We are a public mountain-rescue and ranger service whose staff lose working days to tired and weak knees.
We intend to buy by tender a powered knee brace, worn on one leg, that helps the wearer straighten the knee on climbs.

1. Quantity is 200 a year. The delivered price is €4,500 each at most, with no more than €20,000 of tooling in all.
2. Help at the knee: 10 N m peak, and 5.6 N m rated at 360 degrees a second. At rated help it draws 55 W at most.
3. The knee bends freely from straight to 120 degrees. No fault or empty battery may lock the leg, and the wearer can cut the drive by hand.
4. It fits thighs about 165 mm across, knees up to 110 mm wide, calves of 310 to 370 mm round, and shins that lean up to 8 degrees to either side. The calf support moves up and down by at least 12 mm without tools.
5. Overall size is at most 380 mm high, 240 mm wide and 220 mm deep. Across the knee joint it is at most 195 mm, so that the legs pass each other.
6. Mass is at most 1.2 kg.
7. It helps through four hours of mostly level walking. Crews carry USB-C power banks (5 V, 3 A) and may plug in while they walk.
8. Protection is IP22. Textiles against the skin come off for washing.
9. Our own workshop must be able to renew the drive's shortest-lived part with hand tools, without breaking a glued joint. Bids must show how.
10. The maker is a small precision-machining shop. It has no means of stretching cloth over shaped parts.

The designer's answer:

**What 10 N m does to a leg**

The brace grips the calf about 120 mm below the knee axis, so peak help pushes the calf forward with 10/0.12 = 83 N. The thigh has to take the reaction. I estimate the worst pull in the upper thigh strap at 308 N, still to be tested. Rated help at 360 degrees a second is 5.6 × 6.28 = 35 W at the knee, so 55 W of draw leaves little for losses.

**Keeping the motor off the knee**

A motor at each hinge is the obvious layout. With 141 mm over the frame and 195 mm allowed, each side has 27 mm. A 15.5 mm flat motor, 8.5 mm of gear faces and a 5 mm output arm already stack to 29 mm, before any wall. Two smaller motors might fit, but then the price has to carry two drives. One motor on one side would put all the load into one strut and twist the cuff.

So a single motor lies in a module on the front of the thigh, 23 mm thick, and a cord pulls a 38 mm pulley in a slim disc on each side of the knee. Each half of the cord carries 5 N m / 19 mm = 263 N at the pulley. I allow 290 N at the drum for friction. The 1 mm polyethylene cord is rated at 1.9 kN, six times that. It runs greased in polished steel tubes with 30 mm bends.

The halves leave the 19 mm drum to nearly opposite sides, so only about 90 N of their 580 N reaches its bearings.

The motor gives 0.105 N m rated and 0.19 N m peak. At an assumed 75 per cent efficiency, rated torque needs a reduction of at least 71.1. The motor's loaded speed allows at most 72.5. Three spur stages (26:117, 17:45, 17:51) and the 2:1 from drum to pulley give 71.5. A worm would save stages, but at about half efficiency it would draw over 70 W, and it could lock the leg.

The gear module grows from 0.4 to 0.5 to 0.7 as torque rises. The two shafts with pinions are case-hardened.

**A knee that bends without the motor**

There is no brake. The cord can only straighten the knee; the wearer bends it. A full bend draws 40 mm of cord, which turns the drum 240 degrees. The last gear wheel drives the drum through a lug in a groove with 260 degrees of free run. Once the wheel has been turned back, the knee moves without the motor. A spiral spring keeps the cord wound. A slide switch, worked from the lid, cuts motor power.

Each pulley turns on two 8 × 16 × 4 bearings rated at 590 N static. Cord and cuff together put 263 + 42 = 305 N on the pair. Bearings this thin should not take tilt, so the pulley's rim runs between two 0.25 mm acetal washers. If a 50 N side push comes on with the strut at its side stop and fully out, the harder-pressed one sees 50 × 135/36.8 + 50/2 = 208 N. The ends of the opening in the disc's ring stop the knee 1 degree past either end of its range.

**Taking the pull into the thigh**

The frame is one strip of 3 mm 7075 aluminium, bent round the front of the thigh from hinge to hinge. Where an arm leaves the front it is 22 mm high, and 5 N m twists it to about 80 MPa in shear at every strong step. That is why I choose 7075 over 6061.

The strap's pull goes through two milled wings into a 5 mm yoke of 7075, then by four screws into the frame. The visible thigh wrap only covers. A cloth-covered shell is ruled out by the shop, so the wrap is a moulded polycarbonate shell with a grained silicone skin pressed over it.

**Legs that differ**

Under each disc a 3 mm steel pin lets the strut swing 10 degrees sideways. The strut slides 15 mm on a toothed bar, set by a dial and held by a squeezed O-ring. The bar is of 7075 with a bonded steel rack. With the strut fully out, a 50 N side push bends it to about 225 MPa, under half of 7075's yield strength. Notches at the rack window's corners and repeated pushes are left out, and have to be worked out. A pin and clamp screw would hold harder but need a tool. The cuff swivels 15 degrees each way. Its foam only pads; a 30 mm loop-tape belt carries the load and closes on a hook strap.

**Making 200**

At this volume the tooling money goes where nothing else works: the wrap, its skin and the pressed foam. Most structural metal is milled or turned from bar and plate. That asks for corners a cutter can reach, so each strut is an open channel with a separate cover. Frame and yoke are cut flat and rolled, with their holes drilled afterwards in a jig. Straps and flat pads are die-cut. The two side bands that bed the cord tubes are printed in resin.

Motor, battery, bearings, encoder, switch, cord and fasteners are bought.

**Wires, assembly and service**

No wire crosses a moving joint. The angle sensor sits in the right disc's cap, on the thigh side, and reads a magnet on the pulley. Its lead runs under the side band into the module.

Base and motor are screwed to the frame first. The wound drum, the gear shafts and the drive plate follow, then the discs. Battery, board and lid go in next, then wrap, struts, cuff and textiles.

I expect the cord to wear out first; its life has yet to be tested against the battery's and the gears'. To renew it, sleeve, slider, socket cover, lid, first gear wheel, drive plate and disc rings come off, and the gear shafts and the drum lift out. The pulleys lift out with their bearings, because the outer races only slip into their seats. The cord's spliced eyes hang on screws, and no bond is broken.

**Against the brief**

- Price and tooling: not costed; quotes have to settle both before the tender. One motor, flat-cut frame parts and few moulds serve them.
- Torque and speed: 10.2 N m peak, 5.6 N m rated, about 365 degrees a second at 14.8 V. Not shown: margins under 2 per cent rest on the assumed 75 per cent efficiency, still to be tested. Speed is missed once the pack falls below 14.6 V, so a faster motor winding has to be worked out.
- Draw: 3.6 A × 14.8 V = 53 W. On the same assumption, under 2 W is left for driver and boards; not shown until their losses are added.
- Bend: the hinge reaches 120 degrees, and only soft straps close round the back of the thigh. A stiff spine between them, 63 mm behind the knee axis and down to 2 mm above it, would meet the calf, whose back lies about 40 mm above that axis at 90 degrees. At 120 degrees, with the struts out and the cuff closed for a 295 mm calf, it stays about 5 mm clear of the upper strap and 30 mm clear of the lower. A 370 mm calf is (370 - 295)/3.14 = 24 mm thicker, and sets the cuff's back out by as much. The cuff then presses on the upper strap from about 112 degrees, soft on soft, so free bending to 120 is missed there, and the cuff's back or the strap must be reshaped. The calf does press on the lower strap, which lies 3 to 28 mm above the axis and has to fold. To be tested on legs.
- No locking: met for an empty battery or a loss of power. The first deep bend must then turn the gears back once, which the wearer will feel. Missed for a jammed gear: if the train jams while it pulls, the drum cannot turn back and the knee cannot bend. A clutch between the last gear wheel and the drum must slip just above peak help; its size, and the room for it in the module, have to be worked out. A jammed cord or drum would hold the knee past that clutch, so the cord also needs a release at each pulley.
- Cutting the drive by hand: met, by the slide switch.
- Fit: about 173 mm between the thigh linings, about 120 mm clear at the knee, calves of 295 to 385 mm. Met.
- Shin lean: each hinge allows 10 degrees, but with the cuff closed both struts swing together and the cuff must bend. To be tested.
- Calf support height: 15 mm. Met.
- Size: 335 mm high with the struts out, 215 mm wide over the strap dials, 185 mm deep over the knob, 173 mm across the knee. Met.
- Mass: my estimate is about 1.19 kg without the clutch and the cord's release. A spine with its keepers would add 68 g, and steel in place of 7075 in the toothed bars 28 g; either would break the limit. About 13 g are left for the clutch and the cord's release. Whether they can be that light, or the wings must give up the rest, has to be worked out; until then this counts as missed.
- Four hours: to be tested. The pack holds 0.55 Ah × 14.8 V = 8.1 Wh, only nine minutes at full rated draw. A bigger one does not fit the slim module. Charging while worn takes in 7.5 W, which I expect to about cover level walking. Long climbs will drain it. Pack and charger allow (8.1 + 30)/4 = 9.5 W on average, less the charger's losses; the walk's draw has to be worked out against that.
- IP22: to be tested. The module is gasketed and drains at its foot, but the discs have open slots and one holds the sensor, whose board must be varnished like the main one.
- Washing: met. Thigh pad, sleeve and the wrap's linings peel off hook tape, and the upper strap comes off with its dials. The pads that cover the cuff's four screws peel off too, so that the cuff can be unscrewed. With glue in place of the tape, linings and cuff could only be wiped.
- Cord renewal with hand tools: met on paper, as no bond is in the way. Hooking up and winding the spring again is to be tried.

The model that follows lacks the clutch and the cord's release. I won't release it for any leg until both are in, nor for the tender until the other misses above are mended too.

design.py (build123d, millimetres) builds the pieces and their assembly, and ends with product, the parts list, where each made piece names the folder of its shop programs. Its other words: bodies: what moves as one, the first standing still; joins: how the copies of a body hold; joints: a tree, each at 0 in the pose drawn; stops: copies that meet at the end of a range; couples: gears, screws, belts and cables; springs: their two ends; cables: drawn only; order: each copy with the way it comes from, and how far; show: about six seconds of the product at work; stands: false if it is held, hung or bolted down; mounted: what a wall, door or bench holds; slings: cloth or cord fast to two bodies; bends: pressed aside as the other moves; carries: the load of its use; yearly: how many are made in a year; spec: the ratings, loads, sizes and flows of such a product; drives: what moves each axis. Part 1 of 4:

FILE: design.py
"""Powered knee brace: a thigh module winds both halves of a cord, which straighten the knee through a pulley in each disc."""

import functools
import math

from build123d import *


# ---- Axes. Heights are counted from the knee axis; -y is the front.
KNEE_HEIGHT = 159  # knee axis over the cuff's lowest edge
KNEE_BEND, KNEE_OVERRUN = 120, 1  # degrees of flexion, and on to the hard stop at either end
KNUCKLE_DROP, KNUCKLE_SWING = 30, 10
DIAL_DROP, STRUT_TRAVEL = 75, 15
SWIVEL_DROP, SWIVEL_SWING = 120, 15
SIDE = 70.5  # mid-plane to the frame's outer face; hinge and strut pieces count Z outward from there, Y up
MODULE_BACK = -53  # module pieces count Z forward from there, Y up
SPOTS = {2: (0.4, 2.2, 4.5), 2.5: (0.45, 2.7, 5.6), 3: (0.5, 3.4, 6.7), 4: (0.7, 4.5, 9)}  # ISO metric: pitch, clearance hole, ISO 10642 countersink
POINT = 140  # drill point
PRESS, SLIP, BOND, PLAY, LEAD_IN = 0.02, 0.01, 0.03, 0.05, 0.3  # SLIP: an H7 seat; BOND: the gap for retaining compound

# ---- Frame and side bands
FRAME_T, FRAME_FLAT, FRAME_BEND, FRAME_TOP = 3, 26.5, 42.5, 140
FRAME_FRONT = MODULE_BACK + FRAME_T / 2
BEND_CENTRE = (FRAME_FLAT, FRAME_FRONT + FRAME_BEND)
FRAME_PATH = ((0, FRAME_FRONT, 0), (FRAME_FLAT, 0), (FRAME_BEND, 90), (30, 0))
FRAME_KNEE = FRAME_FLAT + FRAME_BEND * math.pi / 2 - BEND_CENTRE[1]  # along the blank to the knee axis
FRAME_EDGE = [(-1, -5.5), (24, -5.5, 4), (32, 2, 6), (58, 1, 60), (82, -12, 20), (FRAME_KNEE - 9, -12, 6), (FRAME_KNEE - 4, -16.5, 8), (FRAME_KNEE + 16.5, -16.5, 16),
              (FRAME_KNEE + 16.5, 16.5, 16), (88, 16.5, 30), (56, 24, 60), (FRAME_FLAT - 0.2, 24, 8), (FRAME_FLAT - 0.2, FRAME_TOP, 10), (-1, FRAME_TOP)]  # its tongue is whole, for it takes the upper strap's pull
FRAME_EYE = 12.5  # room for the knee screw
BAND_T = 7.5
BAND_EDGE = [(36, 0.5), (57, -1, 70), (84, -15.5, 10), (92, -15.5), (92, 20.5), (64, 25, 90), (36, 25.4)]
LINER_D, LINER_BORE, LINER_BEND, LINER_OFF = 3, 2, 30, 3.5  # polished steel tube, the radius of its two bends, and its middle over the module's back
LINERS = {1: (22.5, 15, 17), -1: (18, 20, 14)}  # right and left: the height of its mouth in the module, and from each end to the corner of its bend
LINER_INSIDE, LINER_HOLE = 12, 4  # its length in the module, and its hole in the wall, which the epoxy fills
LINER_MOUTH, LINER_SEAT, CORD_SLOT = (11, 2), 3.2, 2.1  # its end in the disc: from the pulley along the cord, Z; both ends bear on their seats, and only the cord goes on
LEAD_D, WIRE_D, LEAD_BUSH = 1.2, 1.3, (2, 3, 2)  # sensor leads, thin-walled 20 AWG wire, and the bush in the module's wall
LEAD_RUN, LEAD_OFF = [(10, 22.8), (22, 22.3), (35, 20.5), (48, 17.3), (60, 13.4), (73, 9)], 4  # degrees round the frame's bend and height; its middle over the frame

# ---- Power module
MODULE_TOP, MODULE_BOTTOM, MODULE_WIDE, MODULE_NARROW, MODULE_T = 114.5, 6, 46.5, 37, 23
MODULE_CORNERS = (13, 11)
BASE_T, BASE_WALL, BASE_FLOOR = 16.8, 1.8, 1.2
LID_SEAT, LID_INSET, LID_ROUND, LID_RIM, LID_SKIN = 17.5, 0.6, 5, 3.8, 1.2
SEAL_T, GASKET_W = 1, 2  # self-adhesive closed-cell foam under the lid and round the switch, drawn free and squeezed to 0.7
DRAIN_D, DRAIN_AT = 1.5, 2  # in the bottom wall
LUG_W, LUG_ROUND, YOKE_SCREWS = 24, 5.5, [(x, y) for y in (121, 135) for x in (7, -7)]  # the base's lug lies between frame and yoke, and four screws clamp all three
LID_SCREWS = [(34.2, 32.8), (-34.2, 32.8), (37, 73), (-37, 73)]
LID_PROP, LID_PROP_D, LID_RELIEF, PLATE_RELIEF = (1, 29), 5, (8, 0.4), (8.4, 0.7)  # the prop lands on the drive plate, so that a hand can lean on the lid; reliefs over the first shaft and the plate's corner
PILLAR_D, PILLAR_T, LID_BOSS_D, LID_SCREW_SEAT = 7, 14.5, 6, 3.2
SCREW_SEAL = (2.5, 4.8, 0.5)  # under the head of each lid screw
FRAME_SCREWS, FRAME_BOSS_D = [(22, 12.5), (-22, 12.5), (-22, 72)], 7
DECK_T, GUARD_GAP, GUARD_WALL = 6.8, 0.25, 1.7  # two decks seat the cord's liners; the left one rings the drum so closely that no turn can leave it
DECKS = [[(-45, 0), (-2, 0), (-2, 25.5), (-45, 25.5)], [(18, 0), (45, 0), (45, 16), (32, 16), (30, 21.2), (30, 26), (22, 28.8), (18, 20)]]
GRIP_D, GRIP_DEEP, GRIP_PITCH, GRIP_ROWS, GRIP_FROM, GRIP_COUNT = 1.3, 0.7, 2.6, (12.6, 14.8), 38, 24  # dimpled strip down each side
SWITCH_AT, SWITCH_TRAVEL, SWITCH_BODY, SWITCH_LEVER = (-3.8, 97.5), 10, (18, 7.5, 3.6), (3, 3, 4.4)  # the switch lies to the left, so that the slider covers its slot at POWER
RECESS, RECESS_DEEP, RECESS_EDGE, SLIDER = (31, 9.6), 3, 0.8, (15, 6.6, 3.7)
SLIDER_TRACK, SLIDER_DISH = (25, 5.6, 0.4), (9, 0.6)  # the oblong in the recess's floor; the thumb's hollow: width, depth
SLIDER_DOTS, DOT_PITCH, SLIDER_GAP, SLIDER_JAW, SLIDER_GRIP = 3, 2.4, 0.3, (0.7, 2.4), 0.08
KNOB_AT, KNOB_D, KNOB_T, KNOB_GAP, KNOB_GROOVES = (23, 20.5), 30, 9.5, 0.4, 72
KNOB_DOME = [(KNOB_D / 2, 5.4), (11, 8.2), (6, KNOB_T)]
ENCODER_W, ENCODER_H, ENCODER_BUSH, ENCODER_SHAFT, ENCODER_FLAT, ENCODER_L = 12, 6.5, 7, 6, 4.5, 8.5  # EC11
KNOB_BORES, KNOB_EYE, KNOB_SEAT = [(13, 2.2), (ENCODER_BUSH + 0.6, 3.9)], (6.2, 7.8), ENCODER_L - LID_SKIN - KNOB_GAP
KNOB_SCREW, KNOB_SCREW_AT, KNOB_TURN = (2.5, 5), 5.3, 135  # a set screw on the shaft's flat
ENCODER_SEAL, ENCODER_RECESS = (ENCODER_BUSH, 11, 0.5), (11.8, 0.4)  # a flat seal between encoder and lid
ENCODER_PINS, ENCODER_LUGS = [(7.5, y) for y in (-2.5, 0, 2.5)], [(0, 5.6), (0, -5.6)]
PORT_TAB, PORT_LIP, PORT_PLUG_L = (10.6, 4.6, 0.8), (7, 2.6), 4  # the tab on the module's top: width, depth, thickness; its front lip: width at the foot, height
PORT_SHELL, PORT_AT, PORT_MOUTH, PORT_SET = (8.9, 3.1), 19.4, (8.3, 2.5), 0.1  # USB-C receptacle under the top tab, flush with the wall so that a plug's 12.35 x 6.5 grip goes home
PORT, PORT_SEAL = (10.2, 3.8), (10.4, 4, 3)  # the lid's notch, and the receptacle's collar that is squeezed in it
BATTERY, BATTERY_AT, TAPE_T = (70, 32, 10.5), (0, 95.2), 0.3  # 1.1 to the walls and 1.5 under the board leave it room to swell
BOARD_T, BOARD_SEAT, BOARD_BOTTOM, LEDGE_D = 1, 13.5, 77.7, 6
BOARD_SCREWS = [(39.5, 85), (-39.5, 85), (39.5, 97), (-39.5, 97)]
DIAL_BOARD = (-6.5, -8, 10, 9.5)  # about the encoder
PLUGS = {"battery": (-29, 82.6), "motor": (-12.5, 82.6), "Hall": (2, 81.5), "dial": (21, 87), "knee": (30, 87)}  # on the main board
DIAL_PADS = (-3, 8)  # about the encoder

# ---- Drive: 4.5 x 2.65 x 3 in spur gears, and 2 from capstan to knee pulley, 71.5 in all
MOTOR_AT, MOTOR_D, MOTOR_T, MOTOR_PILOT, MOTOR_SHAFT, MOTOR_PCD = (16.5, 55.5), 43, 15.5, 8, 4, 19
STAGES = [(0.4, 26, 117), (0.5, 17, 45), (0.7, 17, 51)]  # module, pinion, wheel
WHEEL_FACES = [(18.2, 20.4), (11.3, 14.1), (7.1, 10.6)]
PINION_FACES = [(17.8, 20.7), (10.9, 14.2), (6.8, 11.3)]
WHEEL_SEATS, WHEEL_FLATS, MOTOR_FLAT, BACKLASH = (4.6, 8, 7), (0.65, 0.8, 0), 0.4, 0.04  # the capstan wheel runs free on its seat, between the drum and a clip
WHEEL_HOLES = [(6, 10, 13), (6, 2.8, 7), (10, 3.5, 12.9)]  # count, diameter, radius
SHAFT_BEARING, KNEE_BEARING = (5, 11, 3), (8, 16, 4)  # ISO 15: 618/5 and 618/8
REAR_SEAT, PLATE_SEAT, PLATE_T, BEARING_BOSS, BEARING_RELIEF, COLLAR_D = 1, 14.4, 3.5, 13.4, (8.5, 0.3), 6.2
POSTS, POST_D, SPIGOT_D, SPIGOT_T = [(-27, 63), (9, 16), (-29.2, 13.1)], 6, 4.5, 1.2
CLIP, CAPSTAN_CLIP, CLIP_GROOVE, FIRST_END = (3.2, 7, 0.6), (6, 12, 0.7), 0.7, 21.8  # DIN 6799: groove, outside, thickness
CORD_D, CORD_HOLE, CAPSTAN_D, PULLEY_D = 1, 2, 19, 38  # a finished eye passes the drum's cross hole
CAPSTAN_AT, CAPSTAN_TURN = (-12.3, 26.8), 70
DRUM_FROM, DRUM_BAY, DRUM_FLANGE, DRUM_RECESS = 1.5, (2, 6.5), 20.6, (14.2, 4.3)  # 0.67 turn of each half works, and 0.7 stays on at full bend
CORD_HOLE_AT, CORD_BEND, CORD_SCREW = 5.7, 2.8, (2.5, 4)  # the cord's middle crosses the drum between two rounded mouths; a set screw holds it once both struts stand level
DOG_D, DOG_AT, DOG_T, DOG_GROOVE, DOG_FREE = 4, 8, 1.8, 2, 260  # the drum's lug, and the degrees that it can run ahead in the wheel's groove
TAKE_UP_ROOM, TAKE_UP_HUB, TAKE_UP_FLAT, TAKE_UP_NOTCH = 2.5, 9.4, 0.5, (1.6, 1.3)  # under the drive plate a spiral spring keeps the cord taut; its hub, and the notch for its inner end
TAKE_UP_STRIP, TAKE_UP_TURNS, TAKE_UP_PITCH, TAKE_UP_PIN, TAKE_UP_WOUND = (0.3, 2), 5, 0.8, (2, 6), 220  # wound up by so many degrees when the knee is straight: 14 N mm, and 29 at full bend
CENTRES = [m * (a + b) / 2 for m, a, b in STAGES]


def polar(radius, angle, about=(0, 0)):
    return about[0] + radius * math.cos(math.radians(angle)), about[1] + radius * math.sin(math.radians(angle))


def bearing_of(a, b):
    return math.degrees(math.atan2(b[1] - a[1], b[0] - a[0]))


FIRST_AT = polar(CENTRES[0], 185, MOTOR_AT)
SPAN = math.dist(FIRST_AT, CAPSTAN_AT)
SECOND_AT = polar(CENTRES[1], bearing_of(FIRST_AT, CAPSTAN_AT) - math.degrees(math.acos((CENTRES[1] ** 2 + SPAN ** 2 - CENTRES[2] ** 2) / (2 * CENTRES[1] * SPAN))), FIRST_AT)
SHAFTS = [FIRST_AT, SECOND_AT, CAPSTAN_AT]
MOTOR_SCREWS = [polar(MOTOR_PCD / 2, a, MOTOR_AT) for a in (60, 180, 300)]
TAKE_UP_FIRST, TAKE_UP_HOOK, TAKE_UP_BEND = (TAKE_UP_HUB + TAKE_UP_STRIP[0]) / 2 + PLAY, (TAKE_UP_PIN[0] + TAKE_UP_STRIP[0]) / 2 + PRESS, 0.5  # radii of the first turn and of both ends
TAKE_UP_AT = polar(TAKE_UP_FIRST + TAKE_UP_TURNS * TAKE_UP_PITCH + TAKE_UP_HOOK, bearing_of(CAPSTAN_AT, POSTS[2]), CAPSTAN_AT)
BOSS_TOP, PROP_FOOT = REAR_SEAT + SHAFT_BEARING[2], PLATE_SEAT + PLATE_T + 0.1

# ---- Knee discs
DISC_D, DISC_BORE, BEZEL_D, CAP_D = 50.8, 40.8, 51.6, 44.6
DISC_FLOOR, DISC_SPLIT, BEZEL_FROM, BEZEL_TO, CAP_SEAT, CAP_ROOF, CAP_TOP = 1, 3.6, 10.9, 14.3, 12, 13.9, 15.5
SHROUD_T, SHROUD_GAP, SHROUD_SLOT = 0.8, 0.2, (3.8, 6.2, 46)  # the disc's wall turns with the pulley; its slot: width, middle, and degrees to each round end
RING_D = DISC_D - 2 * (SHROUD_T + SHROUD_GAP)
HUB_D, HUB_T, KNEE_SEAT = 29, 8.6, 0.3  # the bearings' outer rings float in the hub's H7 bore, so the pulley lifts out with them
KNEE_JOURNAL = (KNEE_BEARING[0] - BOND, KNEE_SEAT + 2 * KNEE_BEARING[2])  # e7, which fine turning holds, and its shoulder: the thin rings are bonded on, and keep their clearance
THRUST, WEB_D, FLANGE_TOP = (33, 40.6, 0.25), 32.4, 11.4  # the pulley's rim runs between two washers, on the base's floor and under the ring's flange: they take side loads and tilt
HUB_SCREWS, HUB_DOWEL, DOWEL_D = [polar(11.3, a) for a in (0, 120, 240)], polar(11.3, 60), 2.5
RING_SCREWS, RING_DOWELS = ([polar((RING_D + DISC_BORE) / 4, a) for a in angles] for angles in ((76, 115, 228), (96, 218)))
RING_DOWEL, RING_DOWEL_SEAT, RING_DOWEL_AT = (2, 6), 2.02, 0.6  # the dowels centre the ring and take the blow of the knee's hard stops
CORD_ENTRY, LEAD_ENTRY, LEAD_NOTCH, WAY_W = 40, 158, 2.4, 3.4  # the cord's slope at the pulley; where the sensor lead passes the wall
GROOVE, WEB, PULLEY_RIM, PULLEY_BACK = (1.9, 3.9), (9, 11.1), (30, 40), DISC_FLOOR + THRUST[2] + PLAY
ANCHOR, ANCHOR_DOG, ANCHOR_AT, ANCHOR_FLOOR = (3, 6), (2, 1.75), (0, -18.1), 16  # the cord's spliced eye lies round a screw's dog point, where the groove is deeper
MAGNET, SENSOR_BOARD, SENSOR_PADS = (6, 2.5), (22, 0.8), 6.3
SENSOR_PLAY, SENSOR_POCKET = 0.1, 0.7  # the cap's pocket centres the board over the magnet
TONGUE_W, TONGUE_T, BARREL_W, BARREL_ROUND, PIN_D, KNUCKLE_GAP = 24, 5, 13.6, 2, 3, 0.4
PIN_PLAY, PIN_HEAD, PIN_CLIP, PIN_END = 0.03, (4.5, 0.8), (1.9, 4.5, 0.5), 2  # the greased pin is kept by its head in front and a DIN 6799 clip behind
STRUT_MID = GROOVE[1] + TONGUE_T / 2
RIM_TOP = GROOVE[1] + TONGUE_T
SLOT_TOP = RIM_TOP + PLAY + THRUST[2]  # behind the shroud, the ring is open for the whole bend of the knee

# ---- Struts
STRUT_W, STRUT_T, STRUT_TOP, STRUT_ROUND = 28, 9.4, -35, 2
CRANK, CRANK_FROM, CRANK_TO = 11, -89, -116
STRUT_IN, STRUT_OUT = STRUT_MID - STRUT_T / 2, STRUT_MID + STRUT_T / 2
OUTER_SLOT, INNER_SLOT = (4.5, -43.5, -64), (4.5, -44, -66.5)  # width, from, to
BAR_W, BAR_T, BAR_END, COVER_END = 16, 4, -95, -97
COVER_SPLIT, CHANNEL_FLOOR = STRUT_MID - BAR_T / 2 - PLAY, STRUT_MID + BAR_T / 2 + PLAY
COVER_SCREWS = [(10.4, -39), (-10.4, -39)]  # behind the sleeve
RACK_MODULE, RACK_TEETH, RACK_SHIFT = 0.4, 10, 0.3
RACK_PITCH, RACK_LINE = math.pi * RACK_MODULE, -RACK_MODULE * (RACK_TEETH / 2 + RACK_SHIFT)
RACK_BACK, RACK_FROM, RACK_TO, RACK_GAPS = -5.6, -42, -92.5, range(-13, 26)  # gaps counted from the pinion
WINDOW_W = 5.2
DIAL_D, DIAL_T, DIAL_SEAT, DIAL_GAP = 30, 5.8, 10.1, 0.2
DISH_D, DISH_STEP, DISH_LEDGE, DISH_DEEP, DISH_FLOOR = 18.5, 0.9, 0.8, 2.4, 5  # every dial's face: a step down to a ledge, and a bowl
DIAL_HUB, DIAL_HUB_T, STUD_D, STUD_T = 7, 1.7, 12, 2
DIAL_BUSH = (6, 8, 1.5)  # the strut dial's plain bearing
PINION_END, PINION_FROM, DIAL_SEAT_DEEP, STUD_SEAT_DEEP = 3, 1.2, 3.7, 3.4
RING, RING_GROOVE = (16, 1.5), (2, 1.1)  # friction O-ring under each strut dial
BOSS_D, BOSS_T, BOSS_WEB = 27.5, 5.6, 2.4
BOSS_FACE = STRUT_IN - CRANK
BOSS_SLOT, BOSS_SLOT_AT = (20, 2, 1.2), -3.4  # the oblong in the boss's rim: the diameter of its floor, width, depth
SHOULDER, CUFF_SCREWS = (6, 3, 10, 2), [(0, 9.2), (0, -9.2)]  # shoulder, its length, head, head's height
STOP_PIN, STOP_PIN_AT, STOP_PIN_SEAT, STOP_DEEP = (3, 8), 9, 2.95, 2.6  # shut in between the cuff and the floor of its slot

# ---- Calf cuff
CUFF_HALF, CUFF_FRONT, CUFF_REAR, CUFF_T, CUFF_BARREL, CUFF_WAIST, CUFF_SPLIT = 54.6, 51, 45, 3, 200, -122, 35
CUFF_TOP = [(-60, -90), (-32, -90, 30), (-19, -95, 25), (-3, -107.5, 14), (10, -105.5, 20), (32, -98, 40), (50, -95)]  # y, height
CUFF_BOTTOM = [(50, -137), (32, -134, 40), (14, -129.5, 8), (2, -134, 10), (-6, -136, 10), (-27, -152, 30), (-46, -159, 20), (-60, -159)]
RIB_D, RIB_PITCH, RIB_MARGIN, RIBS = 2.4, 4, 2.5, (34, 30)
STITCH_AT, STITCH_W = 4.5, 0.6  # the rows of stitches that cross the ribs near both ends
CUFF_SEAM = 14  # y where the shin pad ends and the calf band begins
BELT_T, BELT_W, BELT_FLAT, BELT_TAIL = 1, 30, 5.5, 10  # the webbing that carries the load inside the foam, its flats between bends, and its ends behind the plates
TONGUE_FRONT, TONGUE_REAR, TONGUE_TIP, TONGUE_PAD = 40, 20, (22, 14), 3  # from the swivel along the cuff; the length and width of its taper; the foam over the plate
CUFF_SEAT, CUFF_PLATE, CUFF_SPACER = 52.3, (28, 9, 2), (2.7, 4.5, 6)  # the screws clamp through spacers, on which belt and strap hang
PLATE_FACE = BOSS_FACE - BOSS_T - CUFF_SPACER[2]

# ---- Thigh wrap and wings
WRAP_T, WRAP_FLAT, WRAP_R, WRAP_LEAN, WRAP_KNEE, WRAP_CURL, WRAP_ROUND = 4, 12, 87, 4.4, (-69.5, 95), 480, 1.5
COVER_T, OPENING_GAP, WRAP_FOOT = 1, 0.4, -13.5  # the suede over the shell's front and edges; its gap round the module; the height at which the shell ends
WRAP_EDGE = [(-70, -109.2), (-25, -109.2, 4), (-22.3, -97, 40), (-22.8, -77, 200), (-23.5, -53, 90), (-16, -24, 30), (5, -10, 50), (39, 1.5, 50), (55.5, 19, 22), (51.5, 50, 30),
             (39, 66, 20), (0, 66.3, 400), (-45, 63, 400), (-75, 63.5)]
WRAP_SCREWS, WRAP_POST_D, WRAP_HOLE = [(18, -0.5), (-18, -0.5)], 8, 3.4
LINING_T, LINING_ROUND, LINING_FRONT = 8, 3, [(-40, 27), (-19, 27, 2), (-19, -15)]  # the padded lining of each flank, and its edge round the module
YOKE_T, YOKE_W, YOKE_ANGLE = 5, (36, 25), 66  # between shell and lining it takes the upper strap's pull from the wings to the frame; its width in the middle and at the ends
WING_ANGLE, WING_T, WING_WALL, WING_RIM, WING_ROUND, WING_COVE = 42, 7, 1.5, 2.4, 2, 1.6
WING_EDGE = [(-38.5, 61.5, 5), (-41, 29, 6), (-28, 27, 10), (-22, 13, 6), (2, 5, 60), (33, 4.5, 20), (39, 33, 60), (35, 62, 18)]
SKIRT_TOP = [(-3, 12), (9, 7.5), (19, 7.2), (26.5, 10.3), (31, 15), (33.7, 21), (35.2, 28), (35.7, 39), (33.5, 49), (28, 56), (19, 59)]  # the flared skirt under the wing's rear end: where it leaves the plate,
SKIRT_FOOT = [(-4, 8.5), (11, 3.4), (24, 3.4), (35.5, 6.7), (43, 12), (48, 19.7), (49.8, 27.5), (49, 40), (45.5, 51), (36, 59), (21, 60)]  # and where it lands on the wrap
SKIRT_HEIGHTS = (4.6, 0.7)
WING_OBLONG, WING_BOSSES, WING_BOSS_D = ((-28.5, 46), 20, 8, 0.6), [(-10, 38), (22, 35), (22, 46)], 6

# ---- Straps and sleeve
STRAP_T, STRAP_W, UPPER_AT, LOWER_AT = 3, 25, 129, 15.5
TAB_T, TAB_AT, TAB_R, TAB_FROM, TAB_LEAVES, TAB_BEND, TAB_DIAL = 2.5, 40.5, 90.5, 49, 64, 62, 9.4
TAB_PATH = ((*polar(TAB_R, TAB_FROM - 90), TAB_FROM), (TAB_R, TAB_LEAVES - TAB_FROM), (TAB_BEND, 90 - TAB_LEAVES), (TAB_DIAL + STRAP_W / 2, 0))
STRAP_REAR, STRAP_BEND, STRAP_END, STRAP_SLOT = 97, 80, 8.5, (4.4, 30)
STRAP_PAD_T, STRAP_PAD_ANGLE, BINDING = 2, 78, (7, 5.5, 1.5)  # the upper strap's lining; the binding on its edges: thickness, width, and how far it stands out
STRAP_DIAL_T, STRAP_HUB_T, STRAP_SQUEEZE = 6.8, 2.2, 0.3
STUD_KEY, STUD_NECK, STUD_L = (7, 4.2, 1.6), (3, 1.3), 7  # a flatted neck keys the stud in the strap's slot; the thread's relief
STUD_TOOTH, STUD_TEETH = (1.2, 0.7), (4.8, 8.9)  # four teeth under its head bite into the webbing: size, and their spacing
PAD_T = 3  # foam of the frame's shape, between frame and sleeve
PAD_EDGE = [(-1, -5), (24, -5, 4), (32, 2.5, 6), (56, 1.5, 60), (79, -11.5, 20), (113, -15, 14), (113, 16, 14), (85, 16, 30), (55, 23.5, 60), (26, 23.5, 8), (26, 131, 10), (-1, 131)]
SLEEVE_T, PIPING_D = 1, 5
SLEEVE_EDGE = [(-1, -38), (121, -38, 14), (121, 28, 24), (50, 64, 28), (42, 135, 16), (-1, 135)]  # inside the piping
MESH_HOLE, MESH_PITCH, MESH_HEM = (2.8, 2.4), (4.2, 1.8), 1.2  # the knit's openings are cut: their size, and their pitch along and between rows
LOWER_REAR, LOWER_BEND = 56, 56
LOWER_FLAT, LOWER_SEWN = SIDE - FRAME_T - PAD_T - SLEEVE_T - STRAP_T / 2 - LOWER_BEND, 12
HOOK_T, HOOK_ANGLES, HOOK_BEND = 1.5, (25, 72), 20  # the elastic lower strap is sewn on at the left; its right end lies on a hook tab, between these angles, and peels off


# ---- Sketch helpers
def outline(corners, plane=Plane.XY):
    """A face through corners (x, y), or (x, y, radius) where one is rounded; (x, y, None) is a point on an arc between its neighbours."""
    edges, marks = [], []
    for k, corner in enumerate(corners):
        p = Vector(*corner[:2])
        if len(corner) < 3 or not corner[2]:
            marks.append((p, len(corner) > 2 and corner[2] is None))
            continue
        a, b = ((Vector(*corners[(k + step) % len(corners)][:2]) - p).normalized() for step in (-1, 1))
        half = math.acos(a.dot(b)) / 2
        marks += [(p + a * (corner[2] / math.tan(half)), False), (p + (a + b).normalized() * (corner[2] / math.sin(half) - corner[2]), True), (p + b * (corner[2] / math.tan(half)), False)]
    for k, (p, on_arc) in enumerate(marks):
        q, next_on_arc = marks[(k + 1) % len(marks)]
        if on_arc:
            edges.append(Edge.make_three_point_arc(marks[k - 1][0], p, q))
        elif not next_on_arc and (q - p).length > 1e-6:
            edges.append(Edge.make_line(p, q))
    face = Face(Wire(edges))
    return plane * (face if face.normal_at().Z > 0 else -face)


def level(z):
    return Plane.XY.offset(z)


def turned(profile):
    return Solid.revolve(outline(profile, Plane.XZ), 360, Axis.Z)


def bored(*steps, point=POINT, lead=0):
    """The room that stepped holes take, from z = 0 down: (diameter, depth) each, the last ending in the drill's point."""
    corners, z = [(0, 0)], 0
    for d, depth in steps:
        corners += [(d / 2, -z), (d / 2, -depth)]
        z = depth
    corners[1:2] = [(steps[0][0] / 2 + lead, 0), (steps[0][0] / 2, -lead)]
    return turned(corners + [(0, -z - steps[-1][0] / 2 / math.tan(math.radians(point / 2)))])


def tapped(d, depth, point=POINT):
    """A blind tapped hole, drilled 1.5 pitches deeper than its thread."""
    pitch = SPOTS[d][0]
    return bored((d, depth), (d - pitch, depth + 1.5 * pitch + 0.05), point=point)


def sunk(d, depth):
    """A clearance hole with an ISO 10642 countersink at z = 0."""
    _, hole, head = SPOTS[d]
    return turned([(0, 0), (head / 2, 0), (hole / 2, (hole - head) / 2), (hole / 2, -depth), (0, -depth)])


def facing(points, z, up=True):
    """Places on the level z, for holes that start there and go down (or up)."""
    return [Location((*p, z), (0 if up else 180, 0, 0)) for p in points]


def border(faces):
    """The edges that run round a patch of faces."""
    return [edge for edge in faces.edges() if sum(edge in face.edges() for face in faces) == 1]


def gear(module, teeth, shift=0, z=0):
    """An involute spur gear's outline, 20 degrees, one tooth on +X."""
    pressure, pitch = math.radians(20), module * teeth / 2
    base, root, tip = pitch * math.cos(pressure), pitch - (1.25 - shift) * module, pitch + (1 + shift) * module
    involute = lambda r: math.tan(math.acos(base / max(r, base))) - math.acos(base / max(r, base))
    half = lambda r: math.degrees((module * (math.pi / 2 + 2 * shift * math.tan(pressure)) - BACKLASH) / (2 * pitch) + involute(pitch) - involute(r))
    start = max(base, root)
    flank = [(root,)] * (root < base) + [(start,), ((start + tip) / 2, None), (tip,)]
    return outline([(*polar(r, 360 * k / teeth + way * half(r)), *arc) for k in range(teeth) for way in (-1, 1) for r, *arc in flank[::-way]], level(z))


def flatted(d, flat, z=0):
    """A round with one flat, toward +X."""
    x = d / 2 - flat
    y = math.sqrt(d * d / 4 - x * x)
    return outline([(x, y), (-d / 2, 0, None), (x, -y)], level(z))


def module_outline(inset, z=0):
    taper = (MODULE_WIDE - MODULE_NARROW) / (MODULE_TOP - MODULE_BOTTOM)
    side = inset * math.hypot(1, taper)
    top, bottom = (MODULE_WIDE - side - taper * inset, MODULE_TOP - inset, MODULE_CORNERS[0] - inset), (MODULE_NARROW - side + taper * inset, MODULE_BOTTOM + inset, MODULE_CORNERS[1] - inset)
    return outline([bottom, top, (-top[0], *top[1:]), (-bottom[0], *bottom[1:])], level(z))


# ---- Bent strips. A path is its start (x, y, heading), then (length, 0) for a straight and (radius, degrees) for a bend to the left.
def run_length(step):
    return step[0] * abs(math.radians(step[1])) if step[1] else step[0]


def walk(path, s, offset=0):
    """The place and heading at s along a path, offset to its left."""
    x, y, heading = path[0]
    for k, (size, angle) in enumerate(path[1:], 2):
        length = run_length((size, angle))
        part = s if k == len(path) else min(s, length)
        if angle:
            way = math.copysign(90, angle)
            centre = polar(size, heading + way, (x, y))
            heading += angle * part / length
            x, y = polar(size, heading - way, centre)
        else:
            x, y = polar(part, heading, (x, y))
        s -= part
    return (*polar(offset, heading + 90, (x, y)), heading)


def path_length(path):
    return sum(map(run_length, path[1:]))


def strip(path, right, left, plane=Plane.XY):
    """The edge view of a strip that lies between two offsets of a path."""
    stations, s = [(0,)], 0
    for step in path[1:]:
        stations += [(s + run_length(step) / 2, None)] * bool(step[1]) + [(s := s + run_length(step),)]
    return outline([(*walk(path, s, offset)[:2], *arc) for offset, way in ((right, 1), (left, -1)) for s, *arc in stations[::way]], plane)


def wrapped(path, right, left, corners):
    """The strip along a path, trimmed square to its faces to an outline that is drawn in the flat (along the path, height)."""
    flat = outline(corners)
    box, faces = flat.bounding_box(), []
    for edge in flat.edges():
        count = max(4, int(edge.length / 1.5))
        points = [edge.position_at(k / count) for k in range(count + 1)]
        rails = [Edge.make_spline([Vector(*walk(path, p.X, offset)[:2], p.Y) for p in points], parameters=list(range(count + 1))) for offset in (right - 1, left + 1)]
        faces.append(Face.make_surface_from_curves(*rails))
    blank = Solid.extrude(strip(path, right, left, level(box.min.Y - 5)), (0, 0, box.size.Y + 10))
    return next(s for s in blank.split(Shell(faces), keep=Keep.ALL) if s.bounding_box().size.Z < box.size.Y + 1 and s.bounding_box().min.Z > box.min.Y - 1)


def beside(path, offset):
    """The path that runs along another, offset to its left."""
    return walk(path, 0, offset), *((size - offset * math.copysign(1, angle) * bool(angle), angle) for size, angle in path[1:])


def through_strip(path, s, height, offset=0):
    """A plane on a strip: X along it, Y up, Z out of its right face."""
    x, y, heading = walk(path, s, offset)
    return Plane((x, y, height), x_dir=polar(1, heading), z_dir=polar(1, heading - 90))


def mesh_columns(edge, size, pitch):
    """A mesh in the flat, column by column: its place along the path, its lower and upper edge, and the heights of its openings. An outline that starts before 0 is a right half."""
    cloth, (step, rise) = outline(edge), (pitch[0] / 2, pitch[1])
    inside, box = Face(cloth.outer_wire().offset_2d(-MESH_HEM - max(size) / 2)), cloth.bounding_box()
    first, last, columns = max(box.min.X + PLAY, 0), box.max.X - PLAY, []
    for k, s in enumerate([first + step * k for k in range(round((last - first) / step))] + [last]):
        span = (cloth & Edge.make_line((s, box.min.Y - 1), (s, box.max.Y + 1))).bounding_box()
        rows = range(math.floor(span.min.Y / rise), math.ceil(span.max.Y / rise))
        columns.append((s, span.min.Y, span.max.Y, [row * rise for row in rows if (row + k) % 2 and inside.is_inside((max(s, 3), row * rise, 0))]))
    return [(-s, *rest) for s, *rest in columns[:0:-1] if not first] + columns


def knitted(path, thickness, edge, size, pitch):
    """A mesh along a path. From each column of diamond openings to the next it is a flat strip, which both notch."""
    (wide, high), columns = size, mesh_columns(edge, size, pitch)
    seams = [Vector(x if s >= 0 else -x, y) for s, *_ in columns for x, y, _ in [walk(path, abs(s))]]
    ways = [(b - a).normalized() for a, b in zip(seams, seams[1:])]
    mitres = [(a + b).cross(Vector(0, 0, thickness)) / (1 + a.dot(b)) for a, b in zip(ways[:1] + ways, ways + ways[-1:])]
    skin = lambda k, z, side=-1: seams[k] + mitres[k] * side / 2 + (0, 0, z)
    faces = [Face.extrude(Edge.make_line(skin(k, columns[k][1]), skin(k, columns[k][2])), mitres[k]) for k in (0, -1)]
    for first, way in enumerate(ways):
        walls, fronts, backs = [], [], []
        for k, turn in ((first, 1), (first + 1, -1)):
            _, low, top, heights = columns[k]
            notches = [[skin(k, z - high / 2), skin(k, z) + way * (turn * wide / 2), skin(k, z + high / 2)] for z in heights]
            walls += [face for notch in notches for face in Shell.extrude(Wire.make_polygon(notch, close=False), mitres[k]).faces()]
            side = [skin(k, low), *(corner for notch in notches for corner in notch), skin(k, top)][::turn]
            fronts, backs = fronts + side, backs + [corner + mitres[k] for corner in side]
        walls += [Face.make_surface_from_curves(*(Edge.make_line(skin(k, columns[k][end]), skin(k, columns[k][end], 1)) for k in (first, first + 1))) for end in (1, 2)]
        faces += Shell([Face(Wire.make_polygon(fronts)), Face(Wire.make_polygon(backs)), *walls]).faces()
    return Solid(Shell(faces))


def band_run(run):
    return [(*polar(FRAME_BEND + FRAME_T / 2 + LEAD_OFF, a - 90, BEND_CENTRE), z) for a, z in run]


def tube(path, d):
    return Solid.sweep(Face(Wire.make_circle(d / 2, Plane(path @ 0, z_dir=path % 0))), path)


def cord_way(along):
    """A point of the cord's straight run from the right knee pulley toward its liner."""
    return polar(along, 180 - CORD_ENTRY, polar(PULLEY_D / 2, -90 - CORD_ENTRY))


def liner_mouth(side):
    """Where the right (1) or left (-1) liner begins in the module."""
    return side * FRAME_FLAT, LINERS[side][0]


def drum_exit(side):
    """The angle at which that half of the cord leaves the drum, and the point."""
    angle = bearing_of(CAPSTAN_AT, liner_mouth(side)) + math.degrees(math.acos(CAPSTAN_D / 2 / math.dist(CAPSTAN_AT, liner_mouth(side))))
    return angle, polar(CAPSTAN_D / 2, angle, CAPSTAN_AT)


def liner_corners(side):
    """A liner's ends and the corners of its two bends. At both ends it lies in line with the cord."""
    mouth, drum = (MODULE.from_local_coords((*p, LINER_OFF)) for p in (liner_mouth(side), drum_exit(side)[1]))
    end, pulley = Vector(side * (SIDE + LINER_MOUTH[1]), *cord_way(LINER_MOUTH[0])), Vector(side * (SIDE + sum(GROOVE) / 2), *cord_way(0))
    return [mouth, mouth + (mouth - drum).normalized() * LINERS[side][1], end + (end - pulley).normalized() * LINERS[side][2], end]


def liner_run(side):
    with BuildLine() as run:
        FilletPolyline(*liner_corners(side), radius=LINER_BEND)
    return Wire(run.edges())


def liner_mouths(side):
    """The planes of its two ends, Z pointing out."""
    mouth, first, last, end = liner_corners(side)
    return [Plane(mouth, z_dir=mouth - first), Plane(end, z_dir=end - last)]


def seat_end(width):
    """How far behind a liner's end the round end of its seat has its centre, so that the two meet."""
    return math.sqrt(width ** 2 - LINER_D ** 2) / 2


MODULE = Plane((0, MODULE_BACK, 0), x_dir=(1, 0, 0), z_dir=(0, -1, 0))
RIGHT, LEFT = (Plane((s * SIDE, 0, 0), x_dir=(0, s, 0), z_dir=(s, 0, 0)) for s in (1, -1))
LEANING = Location((0, *WRAP_KNEE), (-WRAP_LEAN, 0, 0))
FLANK = LEANING * Pos(WRAP_FLAT, WRAP_R)  # on the axis of the wrap's right flank
WING = Plane(FLANK * Rot(0, 0, WING_ANGLE) * Pos(0, -WRAP_R) * Rot(90, 0, 0))
TAB = FLANK * Pos(0, 0, TAB_AT)
YOKE = LEANING * Pos(0, 0, TAB_AT)
LUG_FACE = Plane(MODULE.location.inverse() * LEANING * Location((0, WRAP_T + YOKE_T, 0), (90, 0, 0)))  # the yoke's back, as the module counts
STRAP_DIAL = (TAB * through_strip(TAB_PATH, path_length(TAB_PATH[:-1]) + TAB_DIAL, 0, -TAB_T / 2).location).position
STRAP_HALF = STRAP_DIAL.X - TAB_T - STRAP_T / 2
UPPER_PATH = ((0, STRAP_REAR, 180), (STRAP_HALF - STRAP_BEND, 0), (STRAP_BEND, 90), (STRAP_REAR - STRAP_BEND - STRAP_END, 0))


# ---- Thigh frame, wrap and bands
def make_frame():
    with BuildPart() as frame:
        add(wrapped(FRAME_PATH, -FRAME_T / 2, FRAME_T / 2, FRAME_EDGE))
        with Locations(*[RIGHT.location * place for place in facing(HUB_SCREWS, -FRAME_T, up=False)]):
            add(sunk(3, FRAME_T), mode=Mode.SUBTRACT)
        with BuildSketch(RIGHT):
            Circle(FRAME_EYE / 2)
            with Locations(HUB_DOWEL):
                Circle((DOWEL_D + 0.03) / 2)
        extrude(amount=-FRAME_T, mode=Mode.SUBTRACT)
        mirror(about=Plane.YZ)
        with Locations(*[MODULE.location * place for place in facing(FRAME_SCREWS + MOTOR_SCREWS + WRAP_SCREWS + YOKE_SCREWS, -FRAME_T, up=False)]):
            add(sunk(3, FRAME_T), mode=Mode.SUBTRACT)
    return frame.part


def wing_screws():
    """Where the wing screws' heads lie, sunk in the yoke's inner face."""
    return [WING.location * Location((u, h, math.sqrt(WRAP_R ** 2 - u * u) - WRAP_R - WRAP_T - YOKE_T), (180, 0, 0)) for u, h in WING_BOSSES]


YOKE_PATH = ((0, WRAP_T + YOKE_T / 2, 0), (WRAP_FLAT, 0), (WRAP_R - WRAP_T - YOKE_T / 2, YOKE_ANGLE))
YOKE_HALF = [(-1, YOKE_W[0] / 2), (30, YOKE_W[0] / 2, 100), (path_length(YOKE_PATH) - 0.5, YOKE_W[1] / 2, 8)]
YOKE_EDGE = YOKE_HALF + [(s, -z, *rest) for s, z, *rest in YOKE_HALF[::-1]]


def make_yoke():
    with BuildPart() as yoke:
        add(YOKE * wrapped(YOKE_PATH, -YOKE_T / 2, YOKE_T / 2, YOKE_EDGE))
        with Locations(*wing_screws()):
            add(sunk(2.5, YOKE_T + 2), mode=Mode.SUBTRACT)
            Cone(SPOTS[2.5][2] / 2, SPOTS[2.5][2] / 2 + 2, 2, align=(Align.CENTER, Align.CENTER, Align.MIN), mode=Mode.SUBTRACT)
        mirror(about=Plane.YZ)
        with Locations(*[MODULE.location * place for place in facing(YOKE_SCREWS, 0, up=False)]):
            Hole(3 / 2, 15)
    return yoke.part


WRAP_PATH = ((0, 0, 0), (WRAP_FLAT, 0), (WRAP_R, 86))  # the right half of the wrap's outer face
SHELL_POST = 10.3  # from the frame to the shell's back


def wrap_blank(section):
    """A section of the wrap runs straight up, and curls in over the kneecap below."""
    with BuildPart() as blank:
        extrude(Plane(LEANING) * section, 85, dir=Plane(LEANING).z_dir)
        add(Solid.revolve(Plane(LEANING) * section, 17, Axis((LEANING * Pos(0, WRAP_CURL)).position, (1, 0, 0))))
    return blank.part


def wrap_outline(inset):
    return Face(outline(WRAP_EDGE).outer_wire().offset_2d(-inset)) if inset else outline(WRAP_EDGE)


def wrap_opening(inset):
    return Solid.extrude(MODULE * module_outline(-OPENING_GAP - inset), MODULE.z_dir * 2 * MODULE_T)


@functools.cache
def wrap_layer(inset):
    """The right half of the wrap, less a skin of this thickness on its front and edges."""
    with BuildPart() as layer:
        add(wrap_blank(strip(WRAP_PATH, inset, WRAP_T)))
        extrude(WING * wrap_outline(inset), 60, both=True, mode=Mode.INTERSECT)
    return layer.part


def band_room():
    return Pos(*BEND_CENTRE) * Cylinder(FRAME_BEND + FRAME_T / 2 + BAND_T + 0.3, 2 * MODULE_BOTTOM + 4, mode=Mode.PRIVATE)  # for the band's corner


def wrap_holes():
    """The wing screws' holes are drilled through shell and suede together."""
    return [place for right in wing_screws() for place in (right, across(right))]


@functools.cache
def make_wrap(holes=True):
    with BuildPart() as shell:  # under the suede
        add(wrap_layer(COVER_T))
        split(bisect_by=level(WRAP_FOOT))
        add(band_room(), mode=Mode.SUBTRACT)
        mirror(about=Plane.YZ)
        add(wrap_opening(COVER_T), mode=Mode.SUBTRACT)
        with BuildSketch(MODULE):  # two posts that stand on the frame; they take M3 inserts
            with Locations(*WRAP_SCREWS):
                Circle(WRAP_POST_D / 2)
        extrude(amount=SHELL_POST + 1.2, taper=-1)
        with Locations(*[MODULE.location * place for place in facing(WRAP_SCREWS, 0, up=False)]):
            add(bored((4, SHELL_POST - 1), point=180), mode=Mode.SUBTRACT)
        if holes:
            with Locations(*wrap_holes()):
                Hole(WRAP_HOLE / 2, YOKE_T + WRAP_T + 2)
    return shell.part


@functools.cache
def wrap_body():
    """Shell and suede as one, with rounded edges."""
    in_front, opening = lambda face: face.normal_at().Y < -0.7, wrap_opening(0)
    with BuildPart() as body:
        add(wrap_layer(0))
        fillet([edge for edge in border(body.faces().filter_by(in_front)) if edge.center().X > 1], WRAP_ROUND)
        add(band_room(), mode=Mode.SUBTRACT)
        mirror(about=Plane.YZ)
        add(opening, mode=Mode.SUBTRACT)
        fillet([edge for edge in border(body.faces().filter_by(in_front)) if opening.distance_to(edge @ 0.5) < PLAY], WRAP_ROUND)
    return body.part


def make_wrap_cover(holes=True):
    """The suede skin, over the shell's front and round all its edges."""
    with BuildPart() as cover:
        add(wrap_body())
        add(make_wrap(holes=False), mode=Mode.SUBTRACT)
        if holes:
            with Locations(*wrap_holes()):
                Hole(WRAP_HOLE / 2, YOKE_T + WRAP_T + 2)
    return cover.part


def wing_skin(radius):
    return Solid.make_cylinder(radius, 200, Plane((0, 100, -WRAP_R), z_dir=(0, -1, 0), x_dir=(0, 0, -1)))


def wing_hollow():
    with BuildSketch() as hollow:
        add(outline(WING_EDGE))
        offset(amount=-WING_RIM)
        with Locations(*WING_BOSSES):
            Circle(WING_BOSS_D / 2, mode=Mode.SUBTRACT)
    return hollow.sketch

def wing_notch():
    with BuildSketch() as notch:
        with Locations((26, TAB_AT)):
            RectangleRounded(32, STRAP_W + 2 * WING_COVE, 2, align=(Align.MIN, Align.CENTER))
    return notch.sketch


def skirt_face():
    rails = [Edge.make_spline([Vector(u, v, math.sqrt((WRAP_R + height) ** 2 - u * u) - WRAP_R) for u, v in points], parameters=list(range(len(points))))
             for points, height in zip((SKIRT_TOP, SKIRT_FOOT), SKIRT_HEIGHTS)]
    return Face.make_surface_from_curves(*rails)


def wing_oblong():
    with BuildSketch() as oblong:
        with Locations(WING_OBLONG[0]):
            SlotOverall(*WING_OBLONG[1:3], rotation=88)
    return oblong.sketch


@functools.cache
def make_wing_right():
    crown = WRAP_R + WING_T
    with BuildPart() as wing:
        extrude(outline(WING_EDGE, level(-15)), 25)
        add(wing_skin(crown), mode=Mode.INTERSECT)
        fillet(wing.faces().sort_by(SortBy.AREA)[-1].edges(), WING_ROUND)
        add(Solid.extrude(skirt_face(), (0, 0, -8)))
        add(wing_skin(WRAP_R), mode=Mode.SUBTRACT)
        for room, depth in ((wing_hollow(), WING_T - WING_WALL), (wing_notch(), TAB_R + TAB_T / 2 + 0.25 - WRAP_R)):  # hollow behind, and the strap tab's way out under the rear edge
            with BuildPart(mode=Mode.SUBTRACT) as pocket:
                extrude(room, 20, both=True)
                add(wing_skin(WRAP_R + depth), mode=Mode.INTERSECT)
                fillet(pocket.faces().filter_by(GeomType.CYLINDER).sort_by(SortBy.AREA)[-1].edges(), WING_COVE)
        with BuildPart(mode=Mode.SUBTRACT):
            extrude(wing_oblong(), 15, both=True)
            add(wing_skin(crown - WING_OBLONG[3]), mode=Mode.SUBTRACT)
        for u, h in WING_BOSSES:
            with Locations(*facing([(u, h)], math.sqrt(WRAP_R ** 2 - u * u) - WRAP_R - 1, up=False)):
                add(tapped(2.5, 4.8), mode=Mode.SUBTRACT)
    return wing.part


def make_wing_left():
    return mirror(make_wing_right(), Plane.YZ)


def make_liner(side):
    with BuildPart() as liner:
        add(tube(liner_run(side), LINER_D))
        add(tube(liner_run(side), LINER_BORE), mode=Mode.SUBTRACT)
        with Locations(*liner_mouths(side)):
            Cone(LINER_BORE / 2 - LEAD_IN, LINER_BORE / 2 + LEAD_IN, 2 * LEAD_IN, align=(Align.CENTER, Align.CENTER, Align.MAX), mode=Mode.SUBTRACT)
    return liner.part


def make_liner_right():
    return make_liner(1)


def make_liner_left():
    return make_liner(-1)


def liner_way(side):
    """What a liner passes through as its band is put over it."""
    run, inward = liner_run(side), Vector(-side, 1).normalized()
    stations = [(run @ (k / 24), inward.cross(run % (k / 24)).normalized() * LINER_SEAT / 2) for k in range(25)]
    edges = [Edge.make_spline([p + across * way for p, across in stations], parameters=list(range(25))) for way in (1, -1)]
    return Solid.extrude(Face.make_surface_from_curves(*edges), inward * 2 * BAND_T)


def band_part(side):
    with BuildPart() as band:
        add(wrapped(FRAME_PATH, -FRAME_T / 2 - BAND_T, -FRAME_T / 2 - 0.1, BAND_EDGE))
        add(Solid.make_cylinder(DISC_D / 2 + 0.3, 30, RIGHT.offset(-0.2)), mode=Mode.SUBTRACT)
        extrude(outline([(-22, -30), (5, -30), (5, 30), (-22, 30)], RIGHT.offset(-8)), 7.8, mode=Mode.SUBTRACT)
        extrude(MODULE * module_outline(-0.3, -4), MODULE_T, mode=Mode.SUBTRACT)
        if side > 0:
            add(tube(Edge.make_spline([Vector(p) for p in band_run(LEAD_RUN)]), LEAD_D + 1), mode=Mode.SUBTRACT)
        else:
            mirror(about=Plane.YZ, mode=Mode.REPLACE)
        add(tube(liner_run(side), LINER_D + 0.3), mode=Mode.SUBTRACT)  # a groove, open toward the frame, in which the liner is bedded in epoxy
        add(liner_way(side), mode=Mode.SUBTRACT)
    return band.part


def make_band_right():
    return band_part(1)


def make_band_left():
    return band_part(-1)


def lining_outline():
    with BuildSketch() as lining:
        add(wrap_outline(COVER_T))
        (u0, v0), *_, (u1, v1) = LINING_FRONT
        add(outline([(u0, 80), *LINING_FRONT, (80, v1), (80, 80)]), mode=Mode.INTERSECT)
    return lining.sketch


def yoke_room():
    """The yoke's room in the right lining."""
    end = (WRAP_R - WRAP_T) * math.sin(math.radians(YOKE_ANGLE - WING_ANGLE)) + 1
    half = [(LINING_FRONT[0][0] - 4, YOKE_W[0] / 2 + 1.4), (end + 0.5, YOKE_W[1] / 2 + 1.5, 6)]
    pocket = outline([(u, TAB_AT + way * v, *rest) for way in (-1, 1) for u, v, *rest in half[::-way]], level(-WRAP_T))
    with BuildPart() as room:
        extrude(pocket, 36, dir=(0, 0, -1), taper=4)
        add(wing_skin(WRAP_R - WRAP_T - YOKE_T), mode=Mode.SUBTRACT)
    return room.part


@functools.cache
def make_lining_right():
    back = WRAP_R - WRAP_T
    with BuildPart() as lining:
        extrude(level(-WRAP_T) * lining_outline(), 40, dir=(0, 0, -1), taper=1)
        add(wing_skin(back), mode=Mode.INTERSECT)
        add(wing_skin(back - LINING_T), mode=Mode.SUBTRACT)
        inner = min(lining.faces().sort_by(SortBy.AREA)[-2:], key=lambda face: face.center().Z)
        fillet([edge for edge in inner.edges() if edge.center().X > LINING_FRONT[-1][0] + 1 or edge.center().Y > TAB_AT + YOKE_W[0] / 2], LINING_ROUND)
        add(yoke_room(), mode=Mode.SUBTRACT)
    return lining.part


def make_lining_left():
    return mirror(make_lining_right(), Plane.YZ)


# ---- Straps and sleeve
PAD_PATH, SLEEVE_PATH = beside(FRAME_PATH, (FRAME_T + PAD_T) / 2), (*beside(FRAME_PATH, (FRAME_T + SLEEVE_T) / 2 + PAD_T), (12, 0))


def make_thigh_pad():
    with BuildPart() as pad:
        add(wrapped(PAD_PATH, -PAD_T / 2, PAD_T / 2, PAD_EDGE))
        mirror(about=Plane.YZ)
    return pad.part


def make_sleeve():
    return knitted(SLEEVE_PATH, SLEEVE_T, SLEEVE_EDGE, MESH_HOLE, MESH_PITCH)


def make_piping():
    """The padded knit edge that is sewn all round the sleeve."""
    around = Face(outline(SLEEVE_EDGE).outer_wire().offset_2d(PIPING_D / 2)).split(Plane.YZ).outer_wire()
    half = Wire([edge for edge in around.edges() if edge.center().X > 1])
    count = round(half.length / PIPING_D)
    points = [through_strip(SLEEVE_PATH, p.X, p.Y).origin for p in (half @ (k / count) for k in range(count + 1))]
    bends = [(b, math.radians((b - a).get_angle(c - b))) for a, b, c in zip(points, points[1:], points[2:])]
    corners, radii = zip(*((corner, 0.9 * PIPING_D / angle) for corner, angle in bends if angle > 0.005))
    with BuildLine() as run:
        FilletPolyline(points[0], *corners, points[-1], radius=radii)
    right = tube(Wire(run.edges()), PIPING_D).faces().filter_by(GeomType.PLANE, reverse=True)
    return Solid(Shell([*right, *(face.mirror(Plane.YZ) for face in right)]))


def strap_slot():
    """The upper strap's adjusting slot, in the flat."""
    width, length = STRAP_SLOT
    start, middle = path_length(UPPER_PATH) - (STRAP_DIAL.Y - STRAP_END) + width / 2, STRAP_DIAL.Z - UPPER_AT
    return [(s, middle + side * width / 2, width / 2) for s, side in ((start - length, -1), (start, -1), (start, 1), (start - length, 1))]


def strap_edge(path, corner=STRAP_W / 2 - 1):
    """A strap in the flat, with a round end."""
    end = path_length(path) - 0.1
    return [(-1, -STRAP_W / 2), (end, -STRAP_W / 2, corner), (end, STRAP_W / 2, corner), (-1, STRAP_W / 2)]


def make_upper_strap():
    with BuildPart() as strap:
        add(wrapped(UPPER_PATH, -STRAP_T / 2, STRAP_T / 2, strap_edge(UPPER_PATH)))
        add(wrapped(UPPER_PATH, -STRAP_T, STRAP_T, strap_slot()), mode=Mode.SUBTRACT)
        mirror(about=Plane.YZ)
    return strap.part


STRAP_PAD_R = STRAP_BEND - (STRAP_T + STRAP_PAD_T) / 2
STRAP_PAD_PATH = ((-3, -STRAP_PAD_R, 0), (3, 0), (STRAP_PAD_R, STRAP_PAD_ANGLE + 4))


def make_strap_lining():
    """Inside each bow of the upper strap. Only its edges are sewn, so the stud's head slides in under it."""
    with BuildPart() as lining:
        extrude(strip(STRAP_PAD_PATH, -STRAP_PAD_T / 2, STRAP_PAD_T / 2), STRAP_W / 2, both=True)
    return lining.part


def make_binding():
    thick, width, proud = BINDING
    with BuildPart() as binding:
        with BuildSketch(Plane.YZ):
            with Locations((STRAP_PAD_T / 2 - STRAP_BEND, 0)):
                with Locations((0, proud)):
                    RectangleRounded(thick, width, 2.4, align=(Align.CENTER, Align.MAX))
                Rectangle(STRAP_T + STRAP_PAD_T, width, align=(Align.CENTER, Align.MAX), mode=Mode.SUBTRACT)
        revolve(axis=Axis.Z, revolution_arc=STRAP_PAD_ANGLE)
    return binding.part


def lower_path():
    """From the strap's free end on the right, round the back of the knee, to its sewn end."""
    return ((*polar(LOWER_BEND, 90 - HOOK_ANGLES[1], (LOWER_FLAT, LOWER_REAR - LOWER_BEND)), 180 - HOOK_ANGLES[1]), (LOWER_BEND, HOOK_ANGLES[1]), (2 * LOWER_FLAT, 0), (LOWER_BEND, 90), (LOWER_SEWN, 0))


def hook_path():
    """Inside the strap's end, and then out to the sleeve, where it is sewn."""
    radius, (first, last) = LOWER_BEND - (STRAP_T + HOOK_T) / 2, HOOK_ANGLES
    slant = math.radians(last)
    out = (STRAP_T + (radius - HOOK_BEND) * (1 - math.sin(slant))) / math.cos(slant)
    return (*polar(radius, 90 - first, (LOWER_FLAT, LOWER_REAR - LOWER_BEND)), -first), (radius, first - last), (out, 0), (HOOK_BEND, last - 90), (LOWER_SEWN, 0)


def make_lower_strap():
    with BuildPart() as strap:
        extrude(strip(lower_path(), -STRAP_T / 2, STRAP_T / 2), STRAP_W / 2, both=True)
    return strap.part


def make_hook_tab():
    with BuildPart() as tab:
        extrude(strip(hook_path(), -HOOK_T / 2, HOOK_T / 2), STRAP_W / 2, both=True)
    return tab.part


def tab_holes():
    """Along the tab, height, diameter: the dial's hole, and two that hang on bosses of the wing."""
    return [(path_length(TAB_PATH[:-1]) + TAB_DIAL, 0, DIAL_HUB + 0.4),
            *((TAB_R * (math.asin(u / TAB_R) + math.radians(WING_ANGLE - TAB_FROM)), h - TAB_AT, WING_BOSS_D + 1.4) for u, h in WING_BOSSES[1:])]


def make_strap_tab():
    with BuildPart() as tab:
        add(wrapped(TAB_PATH, -TAB_T / 2, TAB_T / 2, strap_edge(TAB_PATH)))
        for s, height, d in tab_holes():
            with Locations(through_strip(TAB_PATH, s, height)):
                Cylinder(d / 2, 2 * TAB_T, mode=Mode.SUBTRACT)
    return tab.part


def dish(top):
    """The rim and the stepped dish of a dial's face, from outside in."""
    ledge, floor = DISH_D / 2 - DISH_LEDGE, DISH_FLOOR / 2
    return [(DIAL_D / 2, top - 0.8), (DIAL_D / 2 - 0.8, top), (DISH_D / 2 + LEAD_IN, top), (DISH_D / 2, top - LEAD_IN), (DISH_D / 2, top - DISH_STEP), (ledge, top - DISH_STEP),
            ((ledge + floor) / 2, top - DISH_DEEP + (DISH_DEEP - DISH_STEP) / 4, None), (floor, top - DISH_DEEP), (0, top - DISH_DEEP)]


def strap_dial_profile():
    return [(0, -STRAP_HUB_T), (DIAL_HUB / 2 - LEAD_IN, -STRAP_HUB_T), (DIAL_HUB / 2, LEAD_IN - STRAP_HUB_T), (DIAL_HUB / 2, 0), (DIAL_D / 2 - 1.5, 0), *dish(STRAP_DIAL_T)]


def make_strap_dial():
    with BuildPart() as dial:
        add(turned(strap_dial_profile()))
        with Locations(*facing([(0, 0)], -STRAP_HUB_T, up=False)):
            add(tapped(4, 4.9, point=180), mode=Mode.SUBTRACT)
    return dial.part


def stud_head():
    return [(STUD_D / 2, 0), (STUD_D / 2, -STUD_T, 0.8), (0, -STUD_T)]


def strap_stud_profile(finished=True):
    """Before it is finished, the head still holds the metal of key and teeth, and the thread has no relief."""
    (key, _, foot), (neck, length) = STUD_KEY, STUD_NECK
    lower = [(2, foot + length), (neck / 2, foot + length), (neck / 2, foot), (key / 2, foot), (key / 2, 0)] if finished else [(2, foot), (key / 2, foot), (key / 2, STUD_TOOTH[1]), (STUD_D / 2, STUD_TOOTH[1])]
    return [(0, STUD_L), (1.5, STUD_L), (2, STUD_L - 0.5), *lower, *stud_head()[not finished:]]  # M4


def make_strap_stud():
    key, flats, height = STUD_KEY
    with BuildPart() as stud:
        add(turned(strap_stud_profile()))
        with GridLocations(1, flats + key, 1, 2):
            Box(key, key, height, align=(Align.CENTER, Align.CENTER, Align.MIN), mode=Mode.SUBTRACT)
        with GridLocations(*STUD_TEETH, 2, 2):
            Cylinder(STUD_TOOTH[0] / 2, STUD_TOOTH[1], align=(Align.CENTER, Align.CENTER, Align.MIN))
    return stud.part


# ---- Power module
def grip_dimples():
    """Each dimple's place on the base's side walls, its Z pointing out."""
    lean = math.degrees(math.atan2(MODULE_WIDE - MODULE_NARROW, MODULE_TOP - MODULE_BOTTOM))
    spots = [(polar(GRIP_FROM - MODULE_BOTTOM + (k + row / 2) * GRIP_PITCH, 90 - lean, (MODULE_NARROW, MODULE_BOTTOM)), z) for row, z in enumerate(GRIP_ROWS) for k in range(GRIP_COUNT)]
    return [Plane((side * x, y, z), z_dir=polar(1, -lean if side > 0 else 180 + lean)) for side in (1, -1) for (x, y), z in spots]


def wall_ways():
    """The holes through the base's walls for the two cord liners, the drain and the knee sensor's lead: plane, diameter, depth."""
    ways = []
    for side in (1, -1):
        straight = liner_mouths(side)[0].offset(-LINER_INSIDE)  # the liner slides in along its straight end, and has begun to bend where it stops
        middle = (straight.origin + liner_run(side).position_at(LINER_INSIDE, PositionMode.LENGTH)) / 2
        ways += [(Plane(MODULE.location.inverse() * Plane(middle, z_dir=-straight.z_dir).location).offset(2), LINER_HOLE, 7)]
    lead = MODULE.to_local_coords(Vector(band_run([(14, LEAD_RUN[0][1] - 0.3)])[0]))
    return ways + [(Plane((DRAIN_AT, MODULE_BOTTOM, BASE_FLOOR + DRAIN_D / 2 + 0.05), z_dir=(0, -1, 0)), DRAIN_D, BASE_WALL + 1), (Plane(lead + (1.5, 0, 0), z_dir=(1, 0, 0)), LEAD_BUSH[1], 4.5)]
